**Hand-over after the customer visit: electric two-finger parallel gripper, 90 mm stroke**

The customer assembles small electrical devices. Light robot arms lift boxes and housings out of deep trays, and the air grippers there now drop parts when the air fails. They want 400 electric grippers a year.

**What it must do**
- Open and close by 90 mm in all, jaws staying parallel, one way within 1 s.
- Press with up to 60 N at each jaw, settable, and carry parts of 0.5 kg.
- Bring the jaws back to the same place within 0.05 mm.
- Keep hold of the part when the supply is cut. A fitter must then be able to free it by hand.
- Last 3 million cycles. Regreasing must not mean taking off the jaws.

**Room and mass**
- Closed, the front 120 mm must enter a 70 x 50 mm opening.
- Closed length from the mounting face: 250 mm at most.
- Mass: 1.1 kg at most.

**What it must fit**
- Arm adapter: four M4 screws on 35 x 32 mm, 8 mm deep, and two 4 mm locating pins 37 mm apart.
- Existing side brackets, front or back: four M4 on 39 x 42 mm, 8 mm deep.
- The customer's own jaws: two M5 screws each, 12 mm apart.
- One four-pin M8 connector for everything: 24 V, 30 W (1.5 A for moments) and RS-485. The cabinet has no room for a control box.

**Surroundings:** indoors, dry, 5 to 55 °C, IP20.

**Cost:** works cost under €600, with no money for moulds or dies.

**Our side:** we are a machining shop that builds small automation units. We cannot cut gears, and one fitter does all the assembly.

## Design

**What the brief comes down to**

Each jaw travels 45 mm and presses with 60 N. The worst case is a thin part, with the fingers nearly closed. The gripper must also survive one jaw touching first, a stop at full speed against hard work, and a lost supply in mid-grip.

**1. Swinging fingers, because rails do not fit the tray**

Jaws on straight rails would be simplest. Fully open, though, each jaw stands about 49 mm from the centre, so the rails need some 98 mm of width at all times. The opening is 70 mm. Fingers that fold upright leave only the 62 x 45 mm head to pass.

Each fingertip rides on two parallel links, which keep it upright. The price is an arc: the tips rise 18.1 mm as they close, and the robot must allow for it, which the customer has yet to confirm.

**2. Links of 65 mm**

For 45 mm of travel, 65 mm links swing asin(45/65) = 43.8°. Links of 50 mm would swing 64° and rise 28 mm. Links of 80 mm on the same lever would ask 880 N of the drive, not 715 N, and that is more than the chosen motor gives at its rating.

The outer link is driven through a 12 mm lever, and the inner link only guides. With the grip 21 mm above the inner tip pivot, the inner link carries 60 x 35 / 10 = 210 N. The links are 24 mm wide, in 7075-T6. In the outer link's window, bending is 60 x 51 / (8 x 5.5² / 6) = 76 MPa.

**3. One screw for both fingers, and it locks itself**

A worm between two toothed sectors would also lock, but we cannot cut gears. A ball screw runs back under load, so it would need a brake, with more length and cost. I choose a Tr8x1.5 lead screw with a bronze nut. The nut carries a yoke, and two couplers join the yoke to the levers. Drawing the nut down by 8.95 mm closes the fingers.

- Nut force: 1.1 x 2 x 60 x 65 / 12 = 715 N, with a tenth for friction and springs.
- Lead angle: atan(1.5 / (π x 7.25)) = 3.8°. The thread holds while its friction is above 0.064; greased steel on bronze at rest usually has 0.10 or more.
- Torque at 0.10: 715 x 3.625 mm x tan 9.7° = 0.44 N m, plus 0.01 for the bearing.

**4. A bought gearmotor in line below the screw**

The brief's length allows motor, coupling and screw in one line, so no belt or side gearing is needed.

- Motor: 32 mm across, 28 mN m at 1.25 A, with a 23:1 planetary gearbox. It gives 0.028 x 23 x 0.8 = 0.515 N m, taken as 0.51, and 0.61 at peak.
- Speed: 10 mm/s at the nut is 400 rpm at the screw and 9,200 at the motor, under its unloaded 10,000. The stroke takes 8.95 / 10 = 0.90 s.
- Coupling: the Oldham disc is PEEK, good for 0.8 N m.
- Thrust: a sealed double-row angular contact bearing, clamped by a screwed cap. Its axial rating at 715 N is to be confirmed with the supplier.

A self-locking screw keeps any overshoot in force. The motor therefore has a light inner rotor, which the servo can stop within the fingers' give.

**5. Guide pins take the uneven load**

If one jaw alone meets something fixed, the whole nut force goes to its side. That jaw then presses with up to 120 N, the loads in its finger double, and the yoke sees 715 N x 12 mm = 8.6 N m. On the screw's 6.2 mm root that would be about 370 MPa of bending, and the nut would bind. Two hardened 5 mm pins, held in housing and head, carry it instead. The yoke's ends rise to give 13.5 mm of guidance.

**6. Springs instead of tighter pivots**

Every polymer bush has some 0.03 mm of play, which the links multiply. A torsion spring in each inner link's root pushes the finger open, so each pivot rests on the side where it bears in a grip. The fingertips are toed in 0.4° to suit. An inward push of more than 74 / 46.9 = 1.6 N on an open jaw lifts the pivots off again.

**7. A body in three sections**

Base, middle housing and head are held by four M4 x 90 tie screws and located by dowels set off centre, so that they fit one way only. Gripping presses the head onto the housing and does not load the tie screws. On front and back alike, two of the side-bracket threads lie in the housing and two in the head.

The head is one piece, so each root bore is reamed through the back cheek into the front one at once.

**8. Electronics behind a side cover**

A 31 x 40 mm controller sits in a bay beside the motor, with a thermal pad to the housing. Motor and encoder leads rise through a channel in the base, and the M8 socket sits in the cover. No wire crosses a moving joint.

**Making, at 400 a year without tooling**

- Base, housing, head, cover and crown strip: milled 6061-T6, anodised. Die castings would need dies, which the budget excludes.
- Links and fingertips: milled 7075-T6, with both pivots bored in one set-up to keep the parallelogram true.
- Yoke and couplers: milled phosphor bronze. Nut: turned from the same alloy.
- Lead screw and tip pins: turned 42CrMo4. Bearing cap: turned 7075-T6.
- Springs: wound wire. Controller: a soldered board.
- Bought: gearmotor, encoder, coupling, bearing, bushes, hardened pins, buffers, connector and screws.

**Assembly, for one fitter**

1. Press dowels into the housing. Fit encoder, one coupling hub and the disc to the motor, put it in from below and screw it on from above.
2. Press in the guide pins. Lower in the screw with nut, cap, bearing and coupling hub, and screw the cap down.
3. Screw the yoke to the nut and add its buffers. Fit head, base and tie screws.
4. Put in each outer link with its coupler hanging from it. Root and yoke pins enter from the back.
5. Fit the crown strip, then the inner links, whose springs wind up against it. Pin the fingertips.
6. Fit pad, board, harnesses and cover. Set current against force on a load cell.

For service, a plug in the crown strip opens straight above the screw. With the fingers open, the nut's bore stands as a cup there for grease. A 2.5 mm key through the same port is meant to turn the screw and free a held part.

**Check against the brief**

| Target | Verdict |
|---|---|
| 90 mm stroke, parallel | Stroke met, 8 to 98 mm between bare blades; parallel once the pivots' play is taken up, to be measured |
| Within 1 s | Met by calculation at the full 24 V, 0.90 s plus some 0.01 s a ramp; the motor then runs at 92% of its unloaded speed, so low voltage and cold grease are to be tested |
| 60 N a jaw, settable | To be tested. The torque suffices at thread friction 0.10, with 0.45 of 0.51 N m; old grease at 0.15 needs 0.59, for moments only. The bearing's axial rating is still open |
| 0.5 kg | Met at 60 N; two faces at friction 0.1 hold 12 N against 5 N, which leaves 14 m/s² for the arm's acceleration |
| Return within 0.05 mm | To be tested with the customer's jaws; if their weight lifts the pivots off, stronger springs are needed |
| Holds without supply, can be freed | Holding met while friction stays above 0.064; heavy shaking to be tested. Freeing is open: the screw's socket lies 27 mm below the crown strip's top, and a standard key's short leg reaches about 20 mm. A special key must be designed to fit beneath a held part and turn between the links |
| 3 million cycles | To be tested; wear of nut and bushes and fatigue of links and springs (860 MPa in the wire when closed) are to be worked out first |
| Regreasing with jaws on | Met, through the crown strip's M5 port |
| 70 x 50 mm opening | Met, 62 x 45 mm |
| 250 mm closed | Met, 221 mm |
| 1.1 kg | Met, specified at 925 g; weigh the first samples |
| Adapter, brackets, jaws, M8 | Met: M4 x 8 on 35 x 32 and 39 x 42 mm, 4 mm pin holes 37 mm apart, M5 12 mm apart, four-pin M8 |
| 24 V, 30 W | Met, 1.25 A rated and 1.5 A for moments; RS-485 shares the M8 |
| 5 to 55 °C, IP20 | IP20 met, since body and cover enclose the wiring; motor heat at 55 °C to be tested. The open linkage suits dry rooms only |
| €600 | Not costed; prices and working times are to be added up before release. Milling from stock, the plain lead screw without a brake and the bought gearmotor serve it |

Weak spots still open: force depends on thread friction, so each gripper needs its own calibration. Friction of 0.15 instead of 0.10 costs a quarter of the force, so the customer must say how exact it has to be. Closing on hard work at full speed relies on the servo. I estimate under 40 N when the motor stops, to be proved on a load cell. A lower set force needs a slower approach, still to be programmed.

design.py (build123d, millimetres) builds the pieces and their assembly, and ends with product, the parts list, where each made piece names the folder of its shop programs. Its other words: bodies: what moves as one, the first standing still; joins: how the copies of a body hold; joints: a tree, each at 0 in the pose drawn; stops: copies that meet at the end of a range; loops: pins that close a linkage; couples: gears, screws, belts and cables; springs: their two ends; order: each copy with the way it comes from, and how far; show: about six seconds of the product at work; stands: false if it is held, hung or bolted down; mounted: what a wall, door or bench holds; carries: the load of its use; yearly: how many are made in a year; spec: the ratings, loads, sizes and flows of such a product; drives: what moves each axis; tools: tool points with their payload; unit: two parts of one bought reducer or screw; harnesses: wires and cables with their ends, holds and runs, cut to length; tolerances: datums, sizes and fits that matter, by piece. Part 1 of 2:

FILE: design.py
"""Electric two-finger parallel gripper, 90 mm stroke, drawn fully open.

A brushless gearmotor turns a lead screw. Its nut carries a yoke, which works the levers
of both outer links through two couplers. Each fingertip rides on a parallelogram, whose
play a torsion spring takes up. The screw locks itself, so the grip is kept without power.
"""
from collections import namedtuple
from math import acos, asin, cos, degrees, hypot, radians, sin, sqrt, tan

from build123d import *


# ---------------------------------------------------------------- body
BODY_X, BODY_Y, BEVEL = 52, 45, 3
SIDE, FACE = BODY_X / 2, BODY_Y / 2
BASE_TOP, HEAD_Z, HEAD_TOP = 20, 85, 132.8
LEAD_IN = 0.3  # chamfer of seams and hole mouths
PRESS = 0.02  # seats of pressed pins are reamed so much under
STEP_X, STEP_Z = 20, 54.5  # the side opposite the cover steps back under the head
SWELL_X, SWELL_Z, SWELL_R, WAIST_R = 31, 108, 10, 8.5
SHOULDER_ANGLE, SHOULDER_R = 33, 5
LIP_Z = 110  # the cheeks stand free above this
ROOT_POCKET_X, ROOT_POCKET_Z, YOKE_WAY_X = 27, 102, 17.2
CORNER_R = 3.5  # milled inside corners
FOOT_PATTERN = (35, 32)  # bottom mounting face, 4 x M4 x 8
FOOT_DOWEL_D, FOOT_DOWEL_Y, FOOT_DOWEL_DEPTH = 4, 18.5, 5  # two H7 holes locate the gripper on its adapter
SIDE_PATTERN_X, SIDE_PATTERN_Z = 19.5, (47, 89)  # side mounting faces, 4 x M4 x 8 each
MOUNT_DEPTH = 8
TIE_X, TIE_Y, TIE_SEAT, TIE_LENGTH = 9.5, 17.5, 4.2, 90
DOWEL_X, DOWEL_Y, DOWEL_D, DOWEL_LENGTH = (-2, -14.5), 19.5, 3, 8  # off centre: the sections fit one way only
CROWN_X, CROWN_Y, CROWN_T, CROWN_SCREW_Y, CROWN_SEAT = 8.8, 37.4, 4, 15.2, 2.2

# ---------------------------------------------------------------- fingers
STROKE, LINK_L = 90, 65
OUTER_X, OUTER_Z = 19, 109  # root of the driven link
SPAN_X, SPAN_Z = 10, 14  # from an outer pivot inward and up to the inner one
INNER_X, INNER_Z = OUTER_X - SPAN_X, OUTER_Z + SPAN_Z
SWING = degrees(asin(STROKE / 2 / LINK_L))  # the links stand upright when closed
RISE = LINK_L * cos(radians(SWING))
LINK_W, LINK_T, EYE_R, NECK_R = 24, 5.5, 5.25, 8
WINDOW_W, WINDOW_R = 16, 2.5
OUTER_WINDOW, OUTER_FORK = (14, 46), 53  # from the root
INNER_WINDOW, INNER_FORK = (12, 44.5), 50
TIP_W, TIP_R, FORK_W = 12.5, 5, 13
BLADE_T, BLADE_H, BLADE_FOOT, BLADE_R = 8, 32.8, 9, 5
FINGER_EDGE = 0.5  # chamfer of links and fingertips
TOE_IN = 0.4  # degrees; the blades stand upright once the springs have taken up the pivots' play
JAW_HOLE_Z = (15, 27)  # 2 x M5 for the user's jaws
TIP_PIN_D, ROOT_PIN_D, ROOT_PIN_L, ROOT_PLUG_L = 4, 5, 35, 5
EYE_BUSH_D, EYE_FLANGE_D, EYE_FLANGE_T = 5.5, 8, 0.75  # flanged bushes
BUSH_D, BUSH_L, BUSH_FLANGE_D, BUSH_FLANGE_T = 6, 6, 10, 0.5  # GFM-0506-06
BUSH_OVERSIZE, BUSH_PLAY = 0.03, 0.03  # over the H7 seat, and over the pin once pressed in
END_FLOAT = 0.3  # of each pivot; widths and lengths that set it are held to 0.1
TIP_PIN_L = LINK_W + 2 * EYE_FLANGE_T + END_FLOAT
CHEEK_GAP = LINK_W + 2 * BUSH_FLANGE_T + END_FLOAT
CHEEK_LEAD_IN = 0.8
# The spring in each inner link's root opens the finger with 74 N mm (146 when closed), so every pivot bears as it does in a grip.
SPRING_WIRE, SPRING_R, SPRING_PITCH, SPRING_BEND_R, SPRING_LEG = 1.2, 4, 1.25, 2, 9.3
SPRING_COILS, SPRING_PRELOAD = 8.75 - SWING / 360, 45  # turns and degrees, when open
SPRING_FORK, SPRING_BUSH_L = 7.5, 15  # the longer of the link's root bushes is the spring's arbor
SPRING_Y, SPRING_STEP = SPRING_COILS * SPRING_PITCH / 2, (LINK_T + SPRING_WIRE) / 2 - SPRING_BEND_R

# ---------------------------------------------------------------- drive
LEVER_L, LEVER_R, LEVER_ROOT, LEVER_SLOT = 12, 3.5, 5.6, 4.7  # level at half stroke
LEVER_X, LEVER_Z = LEVER_L * cos(radians(SWING / 2)), LEVER_L * sin(radians(SWING / 2))
COUPLER_L, COUPLER_W, COUPLER_WAIST, COUPLER_T, COUPLER_PIN_D = 13, 6, 4, 4, 3
CLEVIS_W, CLEVIS_GAP = 12, 4.4
YOKE_PIN_X, YOKE_PIN_L, YOKE_PLUG_L, PORT_PLUG_L = 12, 14, 4, 5
YOKE_X, YOKE_Y, YOKE_H, YOKE_EDGE = 15.5, 11, 7, 2
RAMP_ANGLE, RAMP_GAP = 15, 0.2  # the back of each slot in the yoke leads the coupler's eye to its pin
HORN_R, HORN_TOP = 4.5, 10  # the yoke's ends rise, to lengthen its guide
GUIDE_D, GUIDE_L, GUIDE_Y, GUIDE_SEAT = 5, 50, 16, 10  # two rods, held at both ends, keep tilt and side load off the lead nut
YOKE_Z = OUTER_Z + LEVER_Z - sqrt(COUPLER_L**2 - (YOKE_PIN_X - OUTER_X + LEVER_X) ** 2)
COUPLER_LEAN = degrees(asin((YOKE_PIN_X - OUTER_X + LEVER_X) / COUPLER_L))
NUT_TRAVEL, OVERRUN = 2 * LEVER_Z, 0.3  # the buffers lie just outside the stroke, and may give 0.5 more
BUFFER_T, BUFFER_SEAT, CLOSING_BUFFER, OPENING_BUFFER = 2, 0.5, (9, 17), (5.3, 9)  # bore and outside
SCREW_D, LEAD, SCREW_ROOT = 8, 1.5, 6.2  # self-locking trapezoidal thread Tr8x1.5, DIN 103
SCREW_TOP, SCREW_EDGE, SCREW_KEY = 106, 1, 2.5  # the screw ends under the couplers' eyes, in a hexagon socket
NUT_D, NUT_L, NUT_FLANGE_D, NUT_FLANGE_T, NUT_FLATS, NUT_CIRCLE, NUT_EDGE = 12, 15, 24, 3.5, 16, 18, 0.5  # flanged bronze nut
NUT_Z = YOKE_Z - YOKE_H / 2 - NUT_FLANGE_T
JOURNAL_D, COLLAR_T, RELIEF_D, RELIEF_W = 6, 2, 4.8, 1.5  # the collar is the screw's own diameter, left plain
UNDERCUT_D, UNDERCUT_W = 6, 2.5  # the thread runs out above the collar
LOCK_PITCH, LOCKNUT_T = 0.75, 3
TAIL_D, FLAT_DEPTH = 4, 0.5
THRUST_D, THRUST_W, THRUST_Z = 17, 9, 72  # sealed double-row bearing 30/6-2RS
THRUST_TOP = THRUST_Z + THRUST_W
CAP_D, CAP_FLATS, CAP_BORE, CAP_RELIEF, CAP_CIRCLE = 32, 26, 8.6, (14.4, 0.4), 24.6
CAP_SKIRT, CAP_GAP = 2, 0.7  # seat, skirt and bearing take 0.42 of the gap at worst, so the cap always clamps
CAP_FLOOR = THRUST_TOP - CAP_SKIRT - CAP_GAP
CAP_TOP = round(NUT_Z - NUT_TRAVEL - OVERRUN - BUFFER_T + BUFFER_SEAT, 2)  # the cap carries the closing buffer
STOP_Z = round(YOKE_Z + HORN_TOP + BUFFER_T + OVERRUN, 2)  # the opening buffers meet the head here
COUPLING_D, COUPLING_Z, COUPLING_L, HUB_L, DISC_T, TENON_W, TENON_H = 13, 52, 16, 5.2, 5.2, 3, 2  # Oldham coupling
MOTOR_D, MOTOR_L, GEARBOX_L, GEARBOX_Z = 32, 17, 23, 50
ROTOR_D, AIR_GAP, CORE_Z, CORE_L = 14, 0.3, 6.5, 7  # the light inner rotor stops within the fingers' give
SUN_D, RING_D, MESH_GAP = 6, 22.8, 0.2  # pitch circles of both planetary stages: 15 and 57 teeth, module 0.4
STAGE_RATIO = (SUN_D + RING_D) / SUN_D
MOTOR_Z = GEARBOX_Z - GEARBOX_L - MOTOR_L
PILOT_D, SHAFT_D, SHAFT_L, MOTOR_CIRCLE, MOTOR_SEAT_Z = 15, 6, 7, 26, 71
CAVITY_D, CAVITY_Z, LIGHTENING_Z = MOTOR_D + 1, 6.5, 48
ENCODER_D, ENCODER_H, ENCODER_SCREW_Y, ENCODER_EAR = 21, 6, 8, 3
CHANNEL_W, CHANNEL_X, CHANNEL_Z, CHANNEL_SILL = 23, 47, 3, 12  # wire way in the base

# ---------------------------------------------------------------- cover and electrics
COVER_W, COVER_H, COVER_T, COVER_BEVEL, COVER_Z = 39, 76, 7, 4, 47
COVER_X = -SIDE - COVER_T
COVER_PATTERN, COVER_SEAT = (29, 67), 4.5
COVER_WALL, COVER_ROOM = 2, (31, 61)
SOCKET_Z, SOCKET_D, SOCKET_HEX, SEAL_T = 71, 8, 11, 1  # M8, IEC 61076-2-104
SOCKET_FLAT, SPANNER_ROOM = 3.2, 17  # the flat keeps the plug's leg pointing to the base
PLUG_LEG_X, PLUG_LEG_L, CABLE_D = 19, 21.5, 4.7
BOARD_W, BOARD_H, BOARD_T, BOARD_R, BOARD_X, BOARD_Z = 31, 40, 1.6, 1.5, -23, 44.5
BOARD_HOLES = [(u, v) for u in (-12.5, 12.5) for v in (-8.5, 7.5)]
BAY_W, BAY_TOP, BAY_X, LAND_Z = 32, 78, -18, (33.2, 54.8)
LAND_RELIEF, LAND_CROSS, PAD_SIZE, PAD_AT = 1, (21.2, 11.2), 10, (-2.5, -2.5)  # the posts stand clear of the board's tracks and vias
SIDE_RELIEF = 0.6  # shallower where it passes over the side mounting threads

# ---------------------------------------------------------------- holes
PITCH = {2: 0.4, 2.5: 0.45, 3: 0.5, 4: 0.7, 5: 0.8, 6: 1, SCREW_D: LEAD}
DRILL_POINT = 0.3  # height of a 118 degree point, in diameters
UP, DOWN, RIGHT, LEFT, BACK, FRONT = (0, 0, 1), (0, 0, -1), (1, 0, 0), (-1, 0, 0), (0, 1, 0), (0, -1, 0)
ON_FLOOR = (Align.CENTER, Align.CENTER, Align.MIN)

# Like holes: kind (drill, flat, ream or tap), size, depth, mouths, the way in, and the chamfer at the mouth.
Holes = namedtuple("Holes", "kind d depth at way through mouth", defaults=(False, LEAD_IN))


def corners(a, b):
    return [(-a, -b), (a, -b), (a, b), (-a, b)]


def on_circle(d, *angles):
    return [(d / 2 * cos(radians(a)), d / 2 * sin(radians(a))) for a in angles]


def at_height(points, z):
    return [(x, y, z) for x, y in points]


def side_mounts(z, way):
    return Holes("tap", 4, MOUNT_DEPTH, [(x, -way[1] * FACE, z) for x in (-SIDE_PATTERN_X, SIDE_PATTERN_X)], way)


TIES = corners(TIE_X, TIE_Y)
LOWER_DOWELS, UPPER_DOWELS = ([(x, y, z) for y in (-DOWEL_Y, DOWEL_Y)] for x, z in zip(DOWEL_X, (BASE_TOP, HEAD_Z)))
ROOTS = [(OUTER_X, OUTER_Z), (-OUTER_X, OUTER_Z), (INNER_X, INNER_Z), (-INNER_X, INNER_Z)]
COVER_SCREWS = [(y, COVER_Z + z) for y, z in corners(COVER_PATTERN[0] / 2, COVER_PATTERN[1] / 2)]
CROWN_SCREWS = [(0, -CROWN_SCREW_Y), (0, CROWN_SCREW_Y)]
NUT_SCREWS = on_circle(NUT_CIRCLE, 60, 120, 240, 300)
GUIDES = [(0, -GUIDE_Y), (0, GUIDE_Y)]
MOTOR_SCREWS, CAP_SCREWS = on_circle(MOTOR_CIRCLE, 0, 120, 240), on_circle(CAP_CIRCLE, 27, 153, 207, 333)
DOWEL_DEPTH, DOWEL_SLIP = DOWEL_LENGTH / 2 + 0.5, DOWEL_D + 0.03

# Base: mounting face and joint
BASE_MOUNTS = Holes("tap", 4, MOUNT_DEPTH, at_height(corners(FOOT_PATTERN[0] / 2, FOOT_PATTERN[1] / 2), 0), UP)
FOOT_DOWELS = Holes("ream", FOOT_DOWEL_D, FOOT_DOWEL_DEPTH, [(0, y, 0) for y in (-FOOT_DOWEL_Y, FOOT_DOWEL_Y)], UP)
BASE_TIES = Holes("drill", 4.5, BASE_TOP, at_height(TIES, BASE_TOP), DOWN, True)
BASE_TIE_SEATS = Holes("flat", 7.5, TIE_SEAT, at_height(TIES, 0), UP)
BASE_DOWELS = Holes("ream", DOWEL_SLIP, DOWEL_DEPTH, LOWER_DOWELS, DOWN)

# Middle housing
MIDDLE_TIES = [Holes("drill", 4.5, (HEAD_Z - BASE_TOP) / 2 + 1, at_height(TIES, z), way) for z, way in ((BASE_TOP, UP), (HEAD_Z, DOWN))]
MIDDLE_DOWELS = [Holes("ream", DOWEL_D - PRESS, DOWEL_LENGTH / 2, at, way) for at, way in ((LOWER_DOWELS, UP), (UPPER_DOWELS, DOWN))]
MIDDLE_MOUNTS = [side_mounts(SIDE_PATTERN_Z[0], way) for way in (BACK, FRONT)]
MOTOR_HOLES = Holes("drill", 3.4, CAP_FLOOR - GEARBOX_Z, at_height(MOTOR_SCREWS, CAP_FLOOR), DOWN, True, 0)
MOTOR_SEATS = Holes("flat", 6, CAP_FLOOR - MOTOR_SEAT_Z, MOTOR_HOLES.at, DOWN, mouth=0)
CAP_TAPS = Holes("tap", 2.5, 6, at_height(CAP_SCREWS, CAP_FLOOR), DOWN)
GUIDE_SEATS = Holes("ream", GUIDE_D - PRESS, GUIDE_SEAT, at_height(GUIDES, CAP_FLOOR), DOWN)
BOARD_TAPS = Holes("tap", 2, 5.2, [(BOARD_X, -u, BOARD_Z + v) for u, v in BOARD_HOLES], RIGHT, mouth=0.1)
COVER_TAPS = [Holes("tap", 2, 4.5, [(-SIDE, y, z) for y, z in pair], RIGHT, mouth=0.1) for pair in (COVER_SCREWS[:2], COVER_SCREWS[2:])]

# Head and crown: root pins go in from the back and end blind in the front cheek; two ports let the yoke's pins in
HEAD_TIES = Holes("tap", 4, 10.5, at_height(TIES, HEAD_Z), UP)
HEAD_DOWELS = Holes("ream", DOWEL_SLIP, DOWEL_DEPTH, UPPER_DOWELS, UP)
HEAD_MOUNTS = [side_mounts(SIDE_PATTERN_Z[1], way) for way in (BACK, FRONT)]
ROOT_BORES = Holes("ream", ROOT_PIN_D + 0.02, FACE + ROOT_PIN_L / 2, [(x, FACE, z) for x, z in ROOTS], FRONT, mouth=0.8)
ROOT_TAPS = Holes("tap", 6, ROOT_PLUG_L + 1.5, ROOT_BORES.at, FRONT)
PIN_PORTS = Holes("tap", 5, 8.5, [(x, FACE, YOKE_Z) for x in (YOKE_PIN_X, -YOKE_PIN_X)], FRONT)
GUIDE_BORES = Holes("ream", GUIDE_D + 0.03, 5.5, at_height(GUIDES, STOP_Z), UP)
CROWN_TAPS = Holes("tap", 2, 5, at_height(CROWN_SCREWS, HEAD_TOP - CROWN_T), DOWN, mouth=0.1)
CROWN_HOLES = Holes("drill", 2.4, CROWN_T, at_height(CROWN_SCREWS, CROWN_T), DOWN, True, 0)
CROWN_SEATS = Holes("flat", 4.2, CROWN_SEAT, CROWN_HOLES.at, DOWN, mouth=0)
GREASE_PORT = Holes("tap", 5, CROWN_T, [(0, 0, CROWN_T)], DOWN, True)  # a nozzle or a key reaches the lead screw here

# Side cover
COVER_HOLES = Holes("drill", 2.4, COVER_T, [(COVER_X, y, z) for y, z in COVER_SCREWS], RIGHT, True, 0)
COVER_SEATS = Holes("flat", 4.2, COVER_SEAT, COVER_HOLES.at, RIGHT, mouth=0)

# Fingers: a set screw locks each tip pin, and the links turn on it
LINK_BORES = [Holes("ream", d, LINK_W, [(0, -LINK_W / 2, z)], BACK, True) for d, z in ((BUSH_D, 0), (EYE_BUSH_D, LINK_L))]
LEVER_BORE = Holes("ream", COUPLER_PIN_D - PRESS, CLEVIS_W, [(-LEVER_X, -CLEVIS_W / 2, -LEVER_Z)], BACK, True)
HEEL = Vector(SPAN_X, 0, -SPAN_Z).rotate(Axis.Y, TOE_IN)  # a fingertip's outer pivot, from its inner one
TIP_BORES = Holes("ream", TIP_PIN_D, TIP_W, [(0, -TIP_W / 2, 0), (HEEL.X, -TIP_W / 2, HEEL.Z)], BACK, True)
JAW_TAPS = Holes("tap", 5, BLADE_T, [(-TIP_R, 0, z) for z in JAW_HOLE_Z], RIGHT, True)
TIP_LOCKS = [Holes("tap", 3, 4.2, [(-TIP_R, 0, 0)], RIGHT, mouth=0),
             Holes("tap", 3, 4.2, [tuple(HEEL + HEEL.normalized() * TIP_R)], tuple(-HEEL.normalized()), mouth=0)]
PIN_TAPS = [Holes("tap", 2.5, 5.8, [(0, 0, -way[2] * TIP_PIN_L / 2)], way, mouth=0.1) for way in (DOWN, UP)]

# Drive
COUPLER_BORES = Holes("ream", COUPLER_PIN_D + 0.03, COUPLER_T, [(0, -COUPLER_T / 2, z) for z in (0, COUPLER_L)], BACK, True)
KEY_PILOT = Holes("drill", SCREW_KEY + 0.1, SCREW_KEY + 1, [(0, 0, SCREW_TOP)], DOWN)
NUT_THREAD = Holes("tap", SCREW_D, NUT_L, [(0, 0, NUT_L)], DOWN, True)
NUT_TAPS = Holes("tap", 3, NUT_FLANGE_T, at_height(NUT_SCREWS, 0), UP, True, 0.1)
YOKE_BORE = Holes("drill", NUT_D + 0.2, YOKE_H, [(0, 0, -YOKE_H / 2)], UP, True)  # the nut finds its own centre before it is screwed tight
YOKE_GUIDES = Holes("ream", GUIDE_D + 0.03, HORN_TOP + YOKE_H / 2, at_height(GUIDES, HORN_TOP), DOWN, True)
YOKE_HOLES = Holes("drill", 3.4, YOKE_H, at_height(NUT_SCREWS, -YOKE_H / 2), UP, True, 0)
YOKE_PIN_BORES = Holes("ream", COUPLER_PIN_D + 0.02, YOKE_Y + YOKE_PIN_L / 2, [(x, YOKE_Y, 0) for x in (YOKE_PIN_X, -YOKE_PIN_X)], FRONT, mouth=0.7)
YOKE_PIN_TAPS = Holes("tap", 4, YOKE_PLUG_L + 1.1, YOKE_PIN_BORES.at, FRONT, mouth=0)
CAP_HOLES = Holes("drill", 2.9, CAP_TOP - THRUST_TOP + CAP_SKIRT, at_height(CAP_SCREWS, CAP_TOP - THRUST_TOP), DOWN, True, 1.45)


def pilot(holes):
    """Size and full depth of the drill that goes ahead of a tap or reamer."""
    if holes.kind == "tap":
        pitch = PITCH[holes.d]
        return round(holes.d - pitch, 2), holes.depth + (1.6 if holes.mouth == 0 else 3) * pitch
    if holes.kind == "ream":
        return round(holes.d - 0.2, 1), holes.depth + 0.6
    return holes.d, holes.depth


def far_mouths(holes):
    """The same through holes, seen from their other end."""
    way = Vector(holes.way)
    return holes._replace(at=[tuple(Vector(p) + way * holes.depth) for p in holes.at], way=tuple(-way))


def drill(*sets):
    """Hole feature: cuts each set of holes, with mouth chamfer and drill point, from the part being built."""
    for holes in sets:
        r, (core, deep) = holes.d / 2, pilot(holes)
        section = [(0, 0), (r + holes.mouth, 0), (r, holes.mouth), (r, holes.depth)]
        if holes.through or holes.kind == "flat":
            section += [(0, holes.depth)]
        else:
            section += [(core / 2, holes.depth), (core / 2, deep), (0, deep + DRILL_POINT * core)]
        for mouth in holes.at:
            revolve(Plane(mouth, z_dir=holes.way) * half_section(section), Axis(mouth, holes.way), mode=Mode.SUBTRACT)


# ---------------------------------------------------------------- sketches
def half_section(points):
    """A turned section through (radius, z) points."""
    with BuildSketch(Plane.XZ) as sketch:
        Polygon(*dict.fromkeys(points), align=None)
    return sketch.sketch


def ring_section(bore, outside, z0, z1):
    return half_section([(bore / 2, z0), (outside / 2, z0), (outside / 2, z1), (bore / 2, z1)])


def panel(plane, u, v, r=CORNER_R):
    """A rectangle with round corners; u and v are each a centred width or a (from, to) pair."""
    (u0, u1), (v0, v1) = (s if isinstance(s, tuple) else (-s / 2, s / 2) for s in (u, v))
    with BuildSketch(plane) as sketch:
        with Locations(((u0 + u1) / 2, (v0 + v1) / 2)):
            Rectangle(u1 - u0, v1 - v0)
        if r:
            fillet(sketch.vertices(), r)
    return sketch.sketch


def disc(z, d):
    with BuildSketch(Plane.XY.offset(z)) as sketch:
        Circle(d / 2)
    return sketch.sketch


def hexagon(z, across_flats):
    with BuildSketch(Plane.XY.offset(z)) as sketch:
        RegularPolygon(across_flats / 2, 6, major_radius=False)
    return sketch.sketch


def socket_section(plane, play=0.0):
    """The socket's threaded body with its flat."""
    with BuildSketch(plane) as sketch:
        Circle(SOCKET_D / 2 + play)
        with Locations((0, SOCKET_FLAT + play)):
            Rectangle(SOCKET_D, SOCKET_D, align=(Align.CENTER, Align.MIN), mode=Mode.SUBTRACT)
        fillet(sketch.vertices().group_by(Axis.Y)[-1], 1.3)
    return sketch.sketch


def body_section(z):
    with BuildSketch(Plane.XY.offset(z)) as sketch:
        Rectangle(BODY_X, BODY_Y)
        chamfer(sketch.vertices(), BEVEL)
    return sketch.sketch


def cover_outline():
    with BuildSketch(Plane.YZ.offset(-SIDE)) as sketch:
        with Locations((0, COVER_Z)):
            Rectangle(COVER_W, COVER_H)
        chamfer(sketch.vertices(), BEVEL)
    return sketch.sketch


def head_outline():
    lean = radians(SHOULDER_ANGLE)
    swell = Vector(SWELL_X - SWELL_R, SWELL_Z)
    waist = Vector(SIDE + WAIST_R, SWELL_Z - sqrt((SWELL_R + WAIST_R) ** 2 - (SIDE + WAIST_R - swell.X) ** 2))
    turn = swell + (waist - swell).normalized() * SWELL_R
    shoulder = swell + Vector(cos(lean), sin(lean)) * SWELL_R
    top_x = shoulder.X - (HEAD_TOP - shoulder.Y) * tan(lean)
    with BuildSketch(Plane.XZ) as sketch:
        with BuildLine():
            Polyline((0, HEAD_Z), (SIDE, HEAD_Z), (SIDE, waist.Y))
            RadiusArc((SIDE, waist.Y), turn, WAIST_R)
            RadiusArc(turn, shoulder, -SWELL_R)
            FilletPolyline(shoulder, (top_x, HEAD_TOP), (0, HEAD_TOP), radius=SHOULDER_R)
            mirror(about=Plane.YZ)
        make_face()
    return sketch.sketch


def tangent_band(a, ra, b, rb):
    """The corners of the band that joins two circles along their outer tangents."""
    a, b = Vector(a), Vector(b)
    spread = degrees(acos((ra - rb) / (b - a).length))
    left, right = ((b - a).normalized().rotate(Axis.Z, s * spread) for s in (1, -1))
    return [a + left * ra, a + right * ra, b + right * rb, b + left * rb]


def link_outline(lever=False):
    with BuildSketch(Plane.XZ) as sketch:
        Rectangle(LINK_T, LINK_L, align=(Align.CENTER, Align.MIN))
        with Locations((0, 0), (0, LINK_L)):
            Circle(EYE_R)
        if lever:
            Polygon(*tangent_band((0, 0), EYE_R, (-LEVER_X, -LEVER_Z), LEVER_R), align=None)
            with Locations((-LEVER_X, -LEVER_Z)):
                Circle(LEVER_R)
        fillet([v for v in sketch.vertices() if abs(abs(v.X) - LINK_T / 2) < 0.01], NECK_R)
    return sketch.sketch


def tip_outline():
    heel, foot = Vector(HEEL.X, HEEL.Z), Vector(BLADE_T - TIP_R, BLADE_FOOT)
    under = heel.normalized().rotate(Axis.Z, -90) * TIP_R
    instep = heel + (foot - heel).normalized().rotate(Axis.Z, -degrees(acos(TIP_R / (foot - heel).length))) * TIP_R
    with BuildSketch(Plane.XZ) as sketch:
        with BuildLine():
            Polyline((foot.X, BLADE_H), (-TIP_R, BLADE_H), (-TIP_R, 0))
            RadiusArc((-TIP_R, 0), under, -TIP_R)
            Line(under, heel + under)
            ThreePointArc(heel + under, heel + heel.normalized() * TIP_R, instep)
            FilletPolyline(instep, foot, (foot.X, BLADE_H), radius=NECK_R)
        make_face()
    return sketch.sketch


def yoke_outline():
    with BuildSketch(Plane.XY.offset(-YOKE_H / 2)) as sketch:
        RectangleRounded(2 * YOKE_X, 2 * YOKE_Y, 1)
        SlotCenterToCenter(2 * GUIDE_Y, 2 * HORN_R, rotation=90)
        fillet([v for v in sketch.vertices() if hypot(abs(v.X) - HORN_R, abs(v.Y) - YOKE_Y) < 0.01], CORNER_R)
    return sketch.sketch


def coupler_outline():
    with BuildSketch(Plane.XZ) as sketch:
        Rectangle(COUPLER_WAIST, COUPLER_L, align=(Align.CENTER, Align.MIN))
        with Locations((0, 0), (0, COUPLER_L)):
            Circle(COUPLER_W / 2)
        fillet([v for v in sketch.vertices() if abs(abs(v.X) - COUPLER_WAIST / 2) < 0.01], CORNER_R)
    return sketch.sketch


# Pockets, each sketched on its floor. Those that are open at an edge run out past it by RUN_OUT.
RUN_OUT = 8
BASE_CAVITY = disc(CAVITY_Z, CAVITY_D)
BASE_CHANNEL = panel(Plane.XY.offset(CHANNEL_Z), CHANNEL_X, CHANNEL_W, 7)
BASE_WINDOW = panel(Plane.XY.offset(CHANNEL_SILL), (-SIDE - RUN_OUT, -10), CHANNEL_W, 7)
MOTOR_CAVITY = disc(GEARBOX_Z, CAVITY_D)
LIGHTENING = panel(Plane.XY.offset(LIGHTENING_Z), (0, CHANNEL_X / 2), CHANNEL_W, 7)
CAP_RECESS = disc(CAP_FLOOR, CAP_D + 1)
GUIDE_RECESS = panel(Plane.XY.offset(CAP_FLOOR), GUIDE_D + 3, 2 * GUIDE_Y + GUIDE_D + 3)
BAY = panel(Plane.YZ.offset(BOARD_X), BAY_W, (BASE_TOP - RUN_OUT, BAY_TOP))
BAY_WELLS = [panel(Plane.YZ.offset(BAY_X), BAY_W, z) for z in ((BASE_TOP - RUN_OUT, LAND_Z[0]), (LAND_Z[1], BAY_TOP))]
BAY_RELIEFS = [panel(Plane.YZ.offset(BOARD_X + LAND_RELIEF), LAND_CROSS[0], (LAND_Z[0] - 4, LAND_Z[1] + 4)),
               panel(Plane.YZ.offset(BOARD_X + SIDE_RELIEF), BAY_W, tuple((sum(LAND_Z) + s * LAND_CROSS[1]) / 2 for s in (-1, 1)))]
FINGER_SLOT = panel(Plane.XY.offset(LIP_Z), 2 * (SWELL_X + RUN_OUT), CHEEK_GAP, 7)
ROOT_POCKET = panel(Plane.XY.offset(ROOT_POCKET_Z), 2 * ROOT_POCKET_X, CHEEK_GAP)
YOKE_WAY = panel(Plane.XY.offset(ROOT_POCKET_Z + 0.5), 2 * YOKE_WAY_X, CHEEK_GAP, 5.9)
HORN_WAY = panel(Plane.XY.offset(STOP_Z), 2 * HORN_R + 1.6, 2 * (GUIDE_Y + HORN_R) + 1, 5.1)
CROWN_RECESS = panel(Plane.XY.offset(HEAD_TOP - CROWN_T), CROWN_X + 0.3, CROWN_Y + 0.3, CORNER_R + 0.15)
CROWN_OUTLINE = panel(Plane.XY, CROWN_X, CROWN_Y)
COVER_POCKET = panel(Plane.YZ.offset(COVER_X + COVER_WALL), COVER_ROOM[0], (COVER_Z - COVER_ROOM[1] / 2, COVER_Z + COVER_ROOM[1] / 2), 5)
SOCKET_FLOOR = Plane((COVER_X + COVER_WALL, 0, SOCKET_Z), x_dir=BACK, z_dir=RIGHT)
SPANNER_POCKET, SOCKET_HOLE = SOCKET_FLOOR * disc(0, SPANNER_ROOM), socket_section(SOCKET_FLOOR, 0.05)
SPRING_POCKET = panel(Plane.YZ, FORK_W, (-RUN_OUT, SPRING_FORK), WINDOW_R)
HORNS = [Pos(x, y) * disc(YOKE_H / 2, 2 * HORN_R) for x, y in GUIDES]
RAMPS = [Plane((s * YOKE_PIN_X, 0, 0), x_dir=BACK, z_dir=(s * cos(radians(RAMP_ANGLE)), 0, sin(radians(RAMP_ANGLE)))).offset(-COUPLER_W / 2 - RAMP_GAP) for s in (1, -1)]


def link_openings(window, fork):
    return [panel(Plane.YZ, WINDOW_W, window, WINDOW_R), panel(Plane.YZ, FORK_W, (fork, LINK_L + RUN_OUT), WINDOW_R)]


# ---------------------------------------------------------------- made pieces
def make_base():
    with BuildPart() as base:
        extrude(body_section(0), BASE_TOP)
        chamfer(base.edges().filter_by(Plane.XY), LEAD_IN)
        for pocket in (BASE_CAVITY, BASE_CHANNEL, BASE_WINDOW):
            extrude(pocket, BASE_TOP, dir=UP, mode=Mode.SUBTRACT)
        drill(BASE_MOUNTS, FOOT_DOWELS, BASE_TIES, BASE_TIE_SEATS, BASE_DOWELS, COVER_TAPS[0])
    return base.part


def make_middle_housing():
    with BuildPart() as housing:
        extrude(body_section(BASE_TOP), HEAD_Z - BASE_TOP)
        chamfer(housing.edges().filter_by(Plane.XY), LEAD_IN)
        extrude(panel(Plane.XY.offset(STEP_Z), (STEP_X, SIDE), BODY_Y, 0), HEAD_Z, dir=UP, mode=Mode.SUBTRACT)
        for pocket in (MOTOR_CAVITY, LIGHTENING):
            extrude(pocket, GEARBOX_Z, dir=DOWN, mode=Mode.SUBTRACT)
        for pocket in (CAP_RECESS, GUIDE_RECESS):
            extrude(pocket, HEAD_Z, dir=UP, mode=Mode.SUBTRACT)
        # The gearbox's pilot bore and the thrust bearing's seat are in line.
        revolve(half_section([(0, GEARBOX_Z), (PILOT_D / 2 + LEAD_IN, GEARBOX_Z), (PILOT_D / 2, GEARBOX_Z + LEAD_IN),
                              (PILOT_D / 2, THRUST_Z), (THRUST_D / 2, THRUST_Z), (THRUST_D / 2, CAP_FLOOR - LEAD_IN),
                              (THRUST_D / 2 + LEAD_IN, CAP_FLOOR), (0, CAP_FLOOR)]), Axis.Z, mode=Mode.SUBTRACT)
        for pocket in (BAY, *BAY_WELLS, *BAY_RELIEFS):
            extrude(pocket, SIDE, dir=LEFT, mode=Mode.SUBTRACT)
        drill(*MIDDLE_TIES, *MIDDLE_DOWELS, *MIDDLE_MOUNTS, MOTOR_HOLES, MOTOR_SEATS, CAP_TAPS, GUIDE_SEATS, BOARD_TAPS, COVER_TAPS[1])
    return housing.part


def make_head():
    with BuildPart() as head:
        extrude(head_outline(), FACE, both=True)
        chamfer([e for e in head.edges().filter_by(Plane.XZ) if e.center().Z > HEAD_Z + 1], BEVEL)
        for pocket in (FINGER_SLOT, ROOT_POCKET, CROWN_RECESS):
            extrude(pocket, HEAD_TOP - HEAD_Z, dir=UP, mode=Mode.SUBTRACT)
        with BuildSketch(Plane.YZ):  # lead-in for the links' bushes
            with Locations(*[(s * CHEEK_GAP / 2, HEAD_TOP) for s in (-1, 1)]):
                RegularPolygon(CHEEK_LEAD_IN, 4)
        extrude(amount=SWELL_X, both=True, mode=Mode.SUBTRACT)
        for pocket in (YOKE_WAY, HORN_WAY):
            extrude(pocket, HEAD_TOP - HEAD_Z, dir=DOWN, mode=Mode.SUBTRACT)
        drill(HEAD_TIES, HEAD_DOWELS, *HEAD_MOUNTS, ROOT_BORES, ROOT_TAPS, PIN_PORTS, GUIDE_BORES, CROWN_TAPS)
    return head.part


def make_side_cover():
    with BuildPart() as cover:
        extrude(cover_outline(), COVER_T, dir=LEFT)
        chamfer(cover.faces().sort_by(Axis.X)[0].edges(), COVER_BEVEL)
        for pocket in (COVER_POCKET, SPANNER_POCKET):
            extrude(pocket, COVER_T, dir=RIGHT, mode=Mode.SUBTRACT)
        extrude(SOCKET_HOLE, COVER_WALL, dir=LEFT, mode=Mode.SUBTRACT)
        drill(COVER_HOLES, COVER_SEATS)
    return cover.part


def make_crown_strip():
    with BuildPart() as crown:
        extrude(CROWN_OUTLINE, CROWN_T)
        chamfer(crown.faces().sort_by(Axis.Z)[-1].edges(), LEAD_IN)
        drill(CROWN_HOLES, CROWN_SEATS, GREASE_PORT)
    return crown.part


def make_inner_link():
    with BuildPart() as link:
        extrude(link_outline(), LINK_W / 2, both=True)
        chamfer(link.faces().filter_by(Axis.Y).edges(), FINGER_EDGE)
        for opening in (*link_openings(INNER_WINDOW, INNER_FORK), SPRING_POCKET):
            extrude(opening, EYE_R + 1, both=True, mode=Mode.SUBTRACT)
        drill(*LINK_BORES, *map(far_mouths, LINK_BORES))
    return link.part


def make_outer_link():
    with BuildPart() as link:
        extrude(link_outline(lever=True), LINK_W / 2, both=True)
        chamfer(link.faces().filter_by(Axis.Y).edges(), FINGER_EDGE)
        for opening in link_openings(OUTER_WINDOW, OUTER_FORK):
            extrude(opening, EYE_R + 1, both=True, mode=Mode.SUBTRACT)
        with BuildSketch(Plane.YZ.offset(-LEVER_ROOT)):  # the lever is a clevis for the coupler
            Rectangle(LINK_W, 2 * LEVER_L)
            Rectangle(CLEVIS_W, 2 * LEVER_L, mode=Mode.SUBTRACT)
        extrude(amount=-LEVER_L, mode=Mode.SUBTRACT)
        with BuildSketch(Plane((0, 0, 0), x_dir=BACK, z_dir=(-LEVER_X, 0, -LEVER_Z)).offset(LEVER_SLOT)):
            Rectangle(CLEVIS_GAP, LEVER_L)
        extrude(amount=LEVER_L, mode=Mode.SUBTRACT)
        drill(*LINK_BORES, *map(far_mouths, LINK_BORES), LEVER_BORE)
    return link.part


def make_fingertip():
    with BuildPart() as tip:
        extrude(tip_outline(), TIP_W / 2, both=True)
        fillet(tip.edges().filter_by(Axis.X).group_by(Axis.Z)[-1], BLADE_R)
        flanks = tip.faces().filter_by(Axis.Y).edges()
        chamfer(flanks - flanks.filter_by(Axis.X), FINGER_EDGE)
        drill(TIP_BORES, far_mouths(TIP_BORES), JAW_TAPS, far_mouths(JAW_TAPS), *TIP_LOCKS)
    return tip.part


TIP_PIN_R = (TIP_PIN_D - 0.01) / 2  # slides through bushes and fingertip


def make_tip_pin():
    with BuildPart() as pin:
        Cylinder(TIP_PIN_R, TIP_PIN_L)
        chamfer(pin.edges().filter_by(GeomType.CIRCLE), LEAD_IN)
        drill(*PIN_TAPS)
    return pin.part


def make_coupler():
    with BuildPart() as coupler:
        extrude(coupler_outline(), COUPLER_T / 2, both=True)
        chamfer(coupler.faces().filter_by(Axis.Y).edges(), LEAD_IN)
        drill(COUPLER_BORES, far_mouths(COUPLER_BORES))
    return coupler.part


def make_yoke():
    with BuildPart() as yoke:
        extrude(yoke_outline(), YOKE_H)
        for horn in HORNS:
            extrude(horn, HORN_TOP - YOKE_H / 2)
        with BuildSketch(Plane.XZ):  # the ends pass under the outer links' roots
            with Locations((-YOKE_X, YOKE_H / 2), (YOKE_X, YOKE_H / 2)):
                RegularPolygon(YOKE_EDGE, 4)
        extrude(amount=YOKE_Y, both=True, mode=Mode.SUBTRACT)
        for ramp in RAMPS:
            extrude(panel(ramp, CLEVIS_GAP, 2 * YOKE_H, 0), YOKE_X, mode=Mode.SUBTRACT)
        drill(YOKE_BORE, YOKE_GUIDES, far_mouths(YOKE_GUIDES), YOKE_HOLES, YOKE_PIN_BORES, YOKE_PIN_TAPS)
    return yoke.part


def make_finger_spring():
    """As it sits about the inner root: the straight leg lies on the crown strip, the cranked one on the link."""
    link = Plane((0, -SPRING_Y, 0), x_dir=Vector(RIGHT).rotate(Axis.Y, SWING), z_dir=FRONT)
    crank = [(0, SPRING_R), (-SPRING_STEP - SPRING_BEND_R, SPRING_R), (-SPRING_STEP - SPRING_BEND_R, SPRING_LEG)]
    with BuildPart() as spring:
        with BuildLine() as wire:
            leg = Line((-SPRING_R, SPRING_Y, SPRING_LEG), (-SPRING_R, SPRING_Y, 0))
            add(Plane((0, SPRING_Y, 0), x_dir=LEFT, z_dir=FRONT) * Edge.make_helix(SPRING_PITCH, 2 * SPRING_Y, SPRING_R))
            FilletPolyline(*map(link.from_local_coords, crank), radius=SPRING_BEND_R)
        with BuildSketch(Plane(leg @ 0)):
            Circle(SPRING_WIRE / 2)
        sweep(path=wire.wire())
    return spring.part


CAP_H, CAP_SEAT_R = CAP_TOP - THRUST_TOP, (THRUST_D + 0.1) / 2
CAP_SEAT = [(CAP_SEAT_R + LEAD_IN, -CAP_SKIRT), (CAP_SEAT_R, LEAD_IN - CAP_SKIRT), (CAP_SEAT_R, 0), (CAP_RELIEF[0] / 2, 0), (CAP_RELIEF[0] / 2, CAP_RELIEF[1])]
BUFFER_RECESS = disc(CAP_H - BUFFER_SEAT, CLOSING_BUFFER[1] + 0.2)


def make_bearing_cap():
    """It clamps the bearing's outer ring, and its lip closes round the screw's collar."""
    with BuildPart() as cap:
        revolve(half_section([*CAP_SEAT, (CAP_BORE / 2, CAP_RELIEF[1]), (CAP_BORE / 2, CAP_H), (CAP_D / 2, CAP_H), (CAP_D / 2, -CAP_SKIRT)]), Axis.Z)
        extrude(panel(Plane.XY, 2 * CAP_D, CAP_FLATS, 0), CAP_D, both=True, mode=Mode.INTERSECT)
        extrude(BUFFER_RECESS, BUFFER_SEAT, mode=Mode.SUBTRACT)
        drill(CAP_HOLES)
    return cap.part


TAIL_TOP = COUPLING_Z + COUPLING_L
TAIL_Z, LOCK_TOP, COLLAR_TOP = TAIL_TOP - HUB_L + 0.2, THRUST_Z - 0.2, THRUST_TOP + COLLAR_T
TAIL_R, FLAT_X, FLAT_L, KEY_FLATS = (TAIL_D - 0.01) / 2, FLAT_DEPTH - TAIL_D / 2, HUB_L - 0.7, SCREW_KEY + 0.05
SCREW_FOOT = [(TAIL_R - LEAD_IN, TAIL_Z), (TAIL_R, TAIL_Z + LEAD_IN), (TAIL_R, TAIL_TOP), (JOURNAL_D / 2 - 0.5, TAIL_TOP),
              (JOURNAL_D / 2, TAIL_TOP + 0.5), (JOURNAL_D / 2, THRUST_TOP), (SCREW_D / 2, THRUST_TOP)]
SCREW_END = [(SCREW_D / 2, SCREW_TOP - SCREW_EDGE), (SCREW_D / 2 - SCREW_EDGE, SCREW_TOP)]


def make_lead_screw():
    """Thread and collar, stepped down to the journal, the locknut's thread, and the tail with its flat."""
    with BuildPart() as screw:
        revolve(half_section([(0, TAIL_Z), *SCREW_FOOT, *SCREW_END, (0, SCREW_TOP)]), Axis.Z)
        for d, z, width in ((RELIEF_D, LOCK_TOP, RELIEF_W), (UNDERCUT_D, COLLAR_TOP, UNDERCUT_W)):
            revolve(ring_section(d, 2 * SCREW_D, z, z + width), Axis.Z, mode=Mode.SUBTRACT)
        extrude(panel(Plane.XY.offset(TAIL_Z), (-TAIL_D, FLAT_X), TAIL_D, 0), FLAT_L, mode=Mode.SUBTRACT)
        drill(KEY_PILOT)
        extrude(hexagon(SCREW_TOP, KEY_FLATS), -SCREW_KEY, mode=Mode.SUBTRACT)
    return screw.part


def make_lead_nut():
    """The flange stands on z = 0. With the fingers open, the bore above the screw's end takes the grease."""
    with BuildPart() as nut:
        extrude(disc(0, NUT_FLANGE_D), NUT_FLANGE_T)
        extrude(panel(Plane.XY, NUT_FLATS, 2 * NUT_FLANGE_D, 0), NUT_FLANGE_T, mode=Mode.INTERSECT)
        extrude(disc(0, NUT_D), NUT_L)
        chamfer(nut.edges().sort_by(Axis.Z)[-1], NUT_EDGE)
        drill(NUT_THREAD, far_mouths(NUT_THREAD), NUT_TAPS)
    return nut.part


def make_controller_board():
    with BuildPart() as board:
        extrude(panel(Plane.XY, BOARD_W, BOARD_H, BOARD_R), BOARD_T)
        with Locations(*BOARD_HOLES):
            Hole(1.1)
    return board.part


# ---------------------------------------------------------------- bought units
def make_motor_stator():
    """Housing and wound core; the tail face is z = 0."""
    with BuildPart() as stator:
        Cylinder(MOTOR_D / 2, MOTOR_L, align=ON_FLOOR)
        chamfer(stator.edges().filter_by(GeomType.CIRCLE), 0.5)
        extrude(disc(4.5, MOTOR_D - 2), MOTOR_L - 6, mode=Mode.SUBTRACT)
        revolve(ring_section(ROTOR_D + 2 * AIR_GAP, MOTOR_D, CORE_Z, CORE_Z + CORE_L), Axis.Z)
        Hole(1.52)
        drill(Holes("flat", 2, 4, [(0, y, 0) for y in (-ENCODER_SCREW_Y, ENCODER_SCREW_Y)], UP, mouth=0))
    return stator.part


def make_motor_rotor():
    """Shaft, hub with its magnets, and sun pinion."""
    # Pinion, planets and ring gear are plain cylinders
    with BuildPart() as rotor:
        extrude(disc(-3.5, 3), MOTOR_L + 5)
        extrude(disc(CORE_Z, ROTOR_D), CORE_L)
        extrude(disc(MOTOR_L + 0.5, SUN_D), 3)
    return rotor.part


def make_gearbox_case():
    """Ring gear and output bearing; the mounting face is z = 0."""
    with BuildPart() as case:
        extrude(disc(-GEARBOX_L, MOTOR_D), GEARBOX_L)
        chamfer(case.edges().filter_by(GeomType.CIRCLE), 0.5)
        extrude(disc(0, PILOT_D - 0.02), 1.5)
        extrude(disc(-GEARBOX_L, RING_D), 13, mode=Mode.SUBTRACT)
        Hole(SHAFT_D / 2 + 0.02)
        drill(Holes("flat", 3, 5, at_height(MOTOR_SCREWS, 0), DOWN, mouth=0))
    return case.part


def planets(z):
    with BuildSketch(Plane.XY.offset(z)) as sketch:
        with PolarLocations((RING_D + SUN_D) / 4, 3):
            Circle((RING_D - SUN_D) / 4 - MESH_GAP)
    return sketch.sketch


def make_gearbox_first_carrier():
    """The first stage's three planets on their carrier, and the second stage's sun."""
    with BuildPart() as carrier:
        extrude(disc(3.7 - GEARBOX_L, RING_D - 2), 1.5)
        extrude(planets(0.5 - GEARBOX_L), 3.2)
        extrude(disc(5.2 - GEARBOX_L, SUN_D), 4.6)
    return carrier.part


def make_gearbox_carrier():
    """The second stage's three planets on their carrier, and the output shaft with its flat."""
    with BuildPart() as carrier:
        extrude(disc(10 - GEARBOX_L, RING_D - 2), 2.7)
        extrude(planets(5.4 - GEARBOX_L), 4.6)
        extrude(disc(-11, SHAFT_D - 0.01), 11 + SHAFT_L)
        extrude(panel(Plane.XY.offset(2.5), (-SHAFT_D, FLAT_DEPTH - SHAFT_D / 2), SHAFT_D, 0), SHAFT_L, mode=Mode.SUBTRACT)
    return carrier.part


def make_coupling_hub(bore, tenon_angle):
    """The back is z = 0; the set screw comes from -x."""
    with BuildPart() as hub:
        extrude(disc(0, COUPLING_D), HUB_L)
        with BuildSketch(Plane.XY.offset(HUB_L)):
            Circle(COUPLING_D / 2)
            Rectangle(2 * COUPLING_D, TENON_W, rotation=tenon_angle, mode=Mode.INTERSECT)
        extrude(amount=TENON_H)
        chamfer(hub.faces().sort_by(Axis.Z)[-1].edges().filter_by(GeomType.LINE), LEAD_IN)
        Hole(bore / 2)
        drill(Holes("flat", 3, COUPLING_D / 2, [(-COUPLING_D / 2, 0, HUB_L / 2)], RIGHT, mouth=0))
    return hub.part


def make_coupling_disc():
    with BuildPart() as slider:
        extrude(disc(0, COUPLING_D), DISC_T)
        extrude(panel(Plane.XY, 2 * COUPLING_D, TENON_W, 0), TENON_H + 0.1, mode=Mode.SUBTRACT)
        extrude(panel(Plane.XY.offset(DISC_T), TENON_W, 2 * COUPLING_D, 0), -TENON_H - 0.1, mode=Mode.SUBTRACT)
    return slider.part

def make_encoder():
    """Sensor in its cap; the face on the motor is z = 0."""
    with BuildPart() as encoder:
        extrude(disc(-ENCODER_H, ENCODER_D), ENCODER_H)
        extrude(disc(-4.3, 9), 4.3, mode=Mode.SUBTRACT)
        with Locations(*[Plane((0, y, -ENCODER_H), z_dir=DOWN) for y in (-ENCODER_SCREW_Y, ENCODER_SCREW_Y)]):
            CounterBoreHole(1.1, 2.05, ENCODER_H - ENCODER_EAR)
    return encoder.part


def make_ring(bore, outside, width, edge=0.0):
    with BuildPart() as ring:
        revolve(ring_section(bore, outside, 0, width), Axis.Z)
        if edge:
            chamfer(ring.edges().filter_by(GeomType.CIRCLE), edge)
    return ring.part


def make_bush(pin_d, seat_d, flange_d, flange_t, length=BUSH_L):
    """The flange stands on z = 0, and the body hangs below it."""
    with BuildPart() as bush:
        revolve(ring_section(pin_d + BUSH_PLAY, seat_d + BUSH_OVERSIZE, flange_t - length, 0), Axis.Z)
        revolve(ring_section(pin_d + BUSH_PLAY, flange_d, 0, flange_t), Axis.Z)
    return bush.part


M8_PINS = [(-1.7, -0.5), (-1.1, 1.45), (1.7, -0.5), (1.1, 1.45)]
SOCKET_TAIL, SOCKET_NOSE = 6, 9.5


def make_socket():
    """M8 panel socket with four pins; the cover's face is z = 0."""
    with BuildPart() as socket:
        extrude(disc(SEAL_T, SOCKET_HEX + 1.3), 1.6)
        extrude(hexagon(SEAL_T, SOCKET_HEX), 1.6, mode=Mode.INTERSECT)
        extrude(disc(SEAL_T, SOCKET_D), SOCKET_NOSE - SEAL_T)
        extrude(socket_section(Plane.XY.offset(-SOCKET_TAIL)), SOCKET_TAIL + SEAL_T)
        extrude(disc(3.5, 6), SOCKET_NOSE, mode=Mode.SUBTRACT)
        with Locations(*at_height(M8_PINS, 3.5)):
            Cylinder(0.5, 5, align=ON_FLOOR)
    return socket.part


def make_plug():
    """Angled M8 plug, in the socket's coordinates; its leg points to -y."""
    with BuildPart() as plug:
        extrude(disc(11, 10.6), 13.5)
        fillet(plug.edges().filter_by(GeomType.CIRCLE), 2)
        extrude(disc(3.6, 5.8), 8)
        leg = Plane((0, 0, PLUG_LEG_X), z_dir=FRONT)
        revolve(leg * half_section([(0, 0), (5, 0), (5, 7), (4.3, 7.6), (4, PLUG_LEG_L - 2), (3, PLUG_LEG_L), (0, PLUG_LEG_L)]), Axis(leg.origin, FRONT))
        with Locations(*at_height(M8_PINS, 3.6)):
            Cylinder(0.5, 5.5, align=ON_FLOOR, mode=Mode.SUBTRACT)
    return plug.part


def make_plug_ring():
    """The plug's knurled coupling nut."""
    with BuildPart() as ring:
        revolve(half_section([(SOCKET_D / 2, 3.4), (4.5, 3.4), (4.9, 3.8), (4.9, 10.5), (4.5, 10.9), (2.95, 10.9), (2.95, SOCKET_NOSE), (SOCKET_D / 2, SOCKET_NOSE)]), Axis.Z)
        with BuildSketch(Plane.XY.offset(6)):
            with PolarLocations(5, 20):
                Circle(0.4)
        extrude(amount=5, mode=Mode.SUBTRACT)
    return ring.part


def make_thermal_pad():
    with BuildPart() as pad:
        Box(PAD_SIZE, PAD_SIZE, LAND_RELIEF + 0.2, align=ON_FLOOR)
    return pad.part


# ---------------------------------------------------------------- standard parts
CAP_HEADS = {2: (3.8, 1.5), 3: (5.5, 2.5), 4: (7, 3)}  # ISO 4762: head, key


def shank(d, length):
    return [(0, -length), (0.38 * d, -length), (d / 2, 0.12 * d - length)]


def make_cap_screw(d, length):
    head, key = CAP_HEADS[d]
    with BuildPart() as screw:
        revolve(half_section([*shank(d, length), (d / 2, 0), (head / 2, 0), (head / 2, 0.9 * d), (head / 2 - 0.1 * d, d), (0, d)]), Axis.Z)
        extrude(hexagon(0.45 * d, key), d, mode=Mode.SUBTRACT)
    return screw.part


def make_low_screw():
    """M2.5 x 5 with an extra-low head."""
    with BuildPart() as screw:
        revolve(half_section([*shank(2.5, 5), (1.25, 0), (2.5, 0), (2.5, 0.7), (0, 0.7)]), Axis.Z)
        fillet(screw.edges().filter_by(GeomType.CIRCLE).sort_by(Axis.Z)[-1], 0.3)
        extrude(hexagon(-0.6, 1.5), 2, mode=Mode.SUBTRACT)
    return screw.part


def make_countersunk_screw():
    """ISO 10642 M2.5 x 10."""
    with BuildPart() as screw:
        revolve(half_section([*shank(2.5, 10), (1.25, -1.55), (2.8, 0), (0, 0)]), Axis.Z)
        extrude(hexagon(-1.1, 1.5), 2, mode=Mode.SUBTRACT)
    return screw.part


def make_set_screw(d, length):
    with BuildPart() as screw:
        revolve(half_section([*shank(d, length), (d / 2, 0), (0, 0)]), Axis.Z)
        extrude(hexagon(-0.4 * min(length, 6), d / 2), length, mode=Mode.SUBTRACT)
    return screw.part


PULL_THREAD = Holes("flat", 3, 6, [(0, 0, ROOT_PIN_L)], DOWN, mouth=0)  # draws a pin out of its blind bore


def make_dowel(d, length, *holes):
    with BuildPart() as dowel:
        Cylinder(d / 2, length, align=ON_FLOOR)
        chamfer(dowel.edges().filter_by(GeomType.CIRCLE), d / 10)
        drill(*holes)
    return dowel.part


def make_nut(d, across_flats, height):
    with BuildPart() as nut:
        Cylinder(0.6 * across_flats, height, align=ON_FLOOR)
        chamfer(nut.edges().filter_by(GeomType.CIRCLE), 0.11 * across_flats)
        extrude(hexagon(0, across_flats), height, mode=Mode.INTERSECT)
        Hole(d / 2)
    return nut.part


# ---------------------------------------------------------------- places
def facing(at, way):
    """A place whose z axis points the given way."""
    return Plane(at, z_dir=way).location


def seated(holes, depth):
    """Places of screws whose origin lies so deep in these holes."""
    return [facing(Vector(p) + Vector(holes.way) * depth, -Vector(holes.way)) for p in holes.at]


def both_ends(places, width):
    """Front and back of each pivot, facing outward."""
    return [place * facing(Vector(way) * width / 2, way) for place in places for way in (FRONT, BACK)]


FINGERS = [Rot(0, 0, 0), Rot(0, 0, 180)]  # right, left
OUTER_LINKS = [f * Pos(OUTER_X, 0, OUTER_Z) * Rot(0, SWING, 0) for f in FINGERS]
INNER_LINKS = [f * Pos(INNER_X, 0, INNER_Z) * Rot(0, SWING, 0) for f in FINGERS]
LINKS = OUTER_LINKS + INNER_LINKS
EYES = [link * Pos(0, 0, LINK_L) for link in LINKS]
TIP_X, TIP_Z = INNER_X + STROKE / 2, INNER_Z + RISE
TIPS = [f * Pos(TIP_X, 0, TIP_Z) * Rot(0, -TOE_IN, 0) for f in FINGERS]
COUPLERS = [f * Pos(YOKE_PIN_X, 0, YOKE_Z) * Rot(0, -COUPLER_LEAN, 0) for f in FINGERS]
COUPLER_PINS = [c * facing((0, -CLEVIS_W / 2, COUPLER_L), BACK) for c in COUPLERS]
YOKE_PLACE, CAP_PLACE = Pos(0, 0, YOKE_Z), Pos(0, 0, THRUST_TOP)
HUBS = [Pos(0, 0, COUPLING_Z), Pos(0, 0, TAIL_TOP) * Rot(180, 0, 0)]
INNER_ROOTS = both_ends(INNER_LINKS, LINK_W)
CROWN_PLACE = Pos(0, 0, HEAD_TOP - CROWN_T)
BOARD_PLACE = Plane((BOARD_X, 0, BOARD_Z), x_dir=FRONT, z_dir=LEFT).location
SOCKET_PLACE = Plane((COVER_X, 0, SOCKET_Z), x_dir=FRONT, z_dir=LEFT).location
GRUB_L = 3

if __name__ == "__main__":
    m2, grub, dowel = make_cap_screw(2, 6), make_set_screw(3, GRUB_L), make_dowel(DOWEL_D, DOWEL_LENGTH)
    tie_screw, motor_screw, cap_screw = make_cap_screw(4, TIE_LENGTH), make_cap_screw(3, 25), make_countersunk_screw()
    yoke_screw, yoke_pin, yoke_plug, port_plug = make_cap_screw(3, 10), make_dowel(COUPLER_PIN_D, YOKE_PIN_L), make_set_screw(4, YOKE_PLUG_L), make_set_screw(5, PORT_PLUG_L)
    outer_link, inner_link, fingertip, coupler = make_outer_link(), make_inner_link(), make_fingertip(), make_coupler()
    tip_pin, pin_screw, root_plug = make_tip_pin(), make_low_screw(), make_set_screw(6, ROOT_PLUG_L)
    root_pin, coupler_pin = make_dowel(ROOT_PIN_D, ROOT_PIN_L, PULL_THREAD), make_dowel(COUPLER_PIN_D, CLEVIS_W)
    root_bush, eye_bush = make_bush(ROOT_PIN_D, BUSH_D, BUSH_FLANGE_D, BUSH_FLANGE_T), make_bush(TIP_PIN_D, EYE_BUSH_D, EYE_FLANGE_D, EYE_FLANGE_T)
    spring, spring_bush = make_finger_spring(), make_bush(ROOT_PIN_D, BUSH_D, BUSH_FLANGE_D, BUSH_FLANGE_T, SPRING_BUSH_L)
    guide_pin, opening_buffer = make_dowel(GUIDE_D, GUIDE_L), make_ring(*OPENING_BUFFER, BUFFER_T)
    # The two rings of the bearing share the room of its balls and seals
    thrust_outer, thrust_inner = make_ring(10.5, THRUST_D, THRUST_W, 0.3), make_ring(JOURNAL_D, 10.4, THRUST_W, 0.3)
    assembly = Compound(children=[
        make_base(),  # Base-1
        make_middle_housing(),  # Middle housing-1
        make_head(),  # Head-1
        make_side_cover(),  # Side cover-1
        CROWN_PLACE * make_crown_strip(),  # Crown strip-1
        *[place * tie_screw for place in seated(BASE_TIE_SEATS, TIE_SEAT)],  # Tie screw
        *[Pos(x, y, z - DOWEL_LENGTH / 2) * dowel for x, y, z in LOWER_DOWELS + UPPER_DOWELS],  # Dowel
        *[place * m2 for place in seated(COVER_SEATS, COVER_SEAT)],  # Cover screw
        *[CROWN_PLACE * place * m2 for place in seated(CROWN_SEATS, CROWN_SEAT)],  # Crown screw
        Pos(0, 0, MOTOR_Z) * make_motor_stator(),  # Motor stator-1
        Pos(0, 0, MOTOR_Z) * make_motor_rotor(),  # Motor rotor-1
        Pos(0, 0, GEARBOX_Z) * make_gearbox_case(),  # Gearbox case-1
        Pos(0, 0, GEARBOX_Z) * make_gearbox_first_carrier(),  # Gearbox first carrier-1
        Pos(0, 0, GEARBOX_Z) * make_gearbox_carrier(),  # Gearbox carrier-1
        *[place * motor_screw for place in seated(MOTOR_SEATS, MOTOR_SEATS.depth)],  # Motor screw
        Pos(0, 0, MOTOR_Z) * make_encoder(),  # Encoder-1
        Pos(0, 0, MOTOR_Z - 3.5) * make_ring(3.04, 7, 3),  # Encoder magnet-1
        *[facing((0, y, MOTOR_Z - ENCODER_EAR), DOWN) * m2 for y in (-ENCODER_SCREW_Y, ENCODER_SCREW_Y)],  # Encoder screw
        HUBS[0] * make_coupling_hub(SHAFT_D, 0),  # Motor coupling hub-1
        HUBS[1] * make_coupling_hub(TAIL_D, 90),  # Screw coupling hub-1
        Pos(0, 0, COUPLING_Z + HUB_L) * make_coupling_disc(),  # Coupling disc-1
        *[hub * facing((FLAT_DEPTH - d / 2 - GRUB_L, 0, HUB_L / 2), LEFT) * grub for hub, d in zip(HUBS, (SHAFT_D, TAIL_D))],  # Coupling set screw
        make_lead_screw(),  # Lead screw-1
        Pos(0, 0, THRUST_Z) * thrust_outer,  # Screw bearing outer ring-1
        Pos(0, 0, THRUST_Z) * thrust_inner,  # Screw bearing inner ring-1
        Pos(0, 0, THRUST_Z - LOCKNUT_T) * make_nut(JOURNAL_D, 10, LOCKNUT_T),  # Locknut-1
        CAP_PLACE * make_bearing_cap(),  # Bearing cap-1
        *[CAP_PLACE * place * cap_screw for place in seated(CAP_HOLES, 0.1)],  # Bearing cap screw
        Pos(0, 0, CAP_TOP - BUFFER_SEAT) * make_ring(*CLOSING_BUFFER, BUFFER_T),  # Closing buffer-1
        Pos(0, 0, NUT_Z) * make_lead_nut(),  # Lead nut-1
        YOKE_PLACE * make_yoke(),  # Yoke-1
        *[YOKE_PLACE * place * yoke_screw for place in seated(far_mouths(YOKE_HOLES), 0)],  # Yoke screw
        *[YOKE_PLACE * place * opening_buffer for place in seated(YOKE_GUIDES, 0)],  # Opening buffer
        *[YOKE_PLACE * place * yoke_pin for place in seated(YOKE_PIN_BORES, YOKE_PIN_BORES.depth)],  # Yoke pin
        *[YOKE_PLACE * place * yoke_plug for place in seated(YOKE_PIN_TAPS, 0)],  # Yoke set screw
        *[place * port_plug for place in seated(PIN_PORTS, 0)],  # Port set screw
        CROWN_PLACE * seated(GREASE_PORT, 0)[0] * port_plug,  # Grease set screw-1
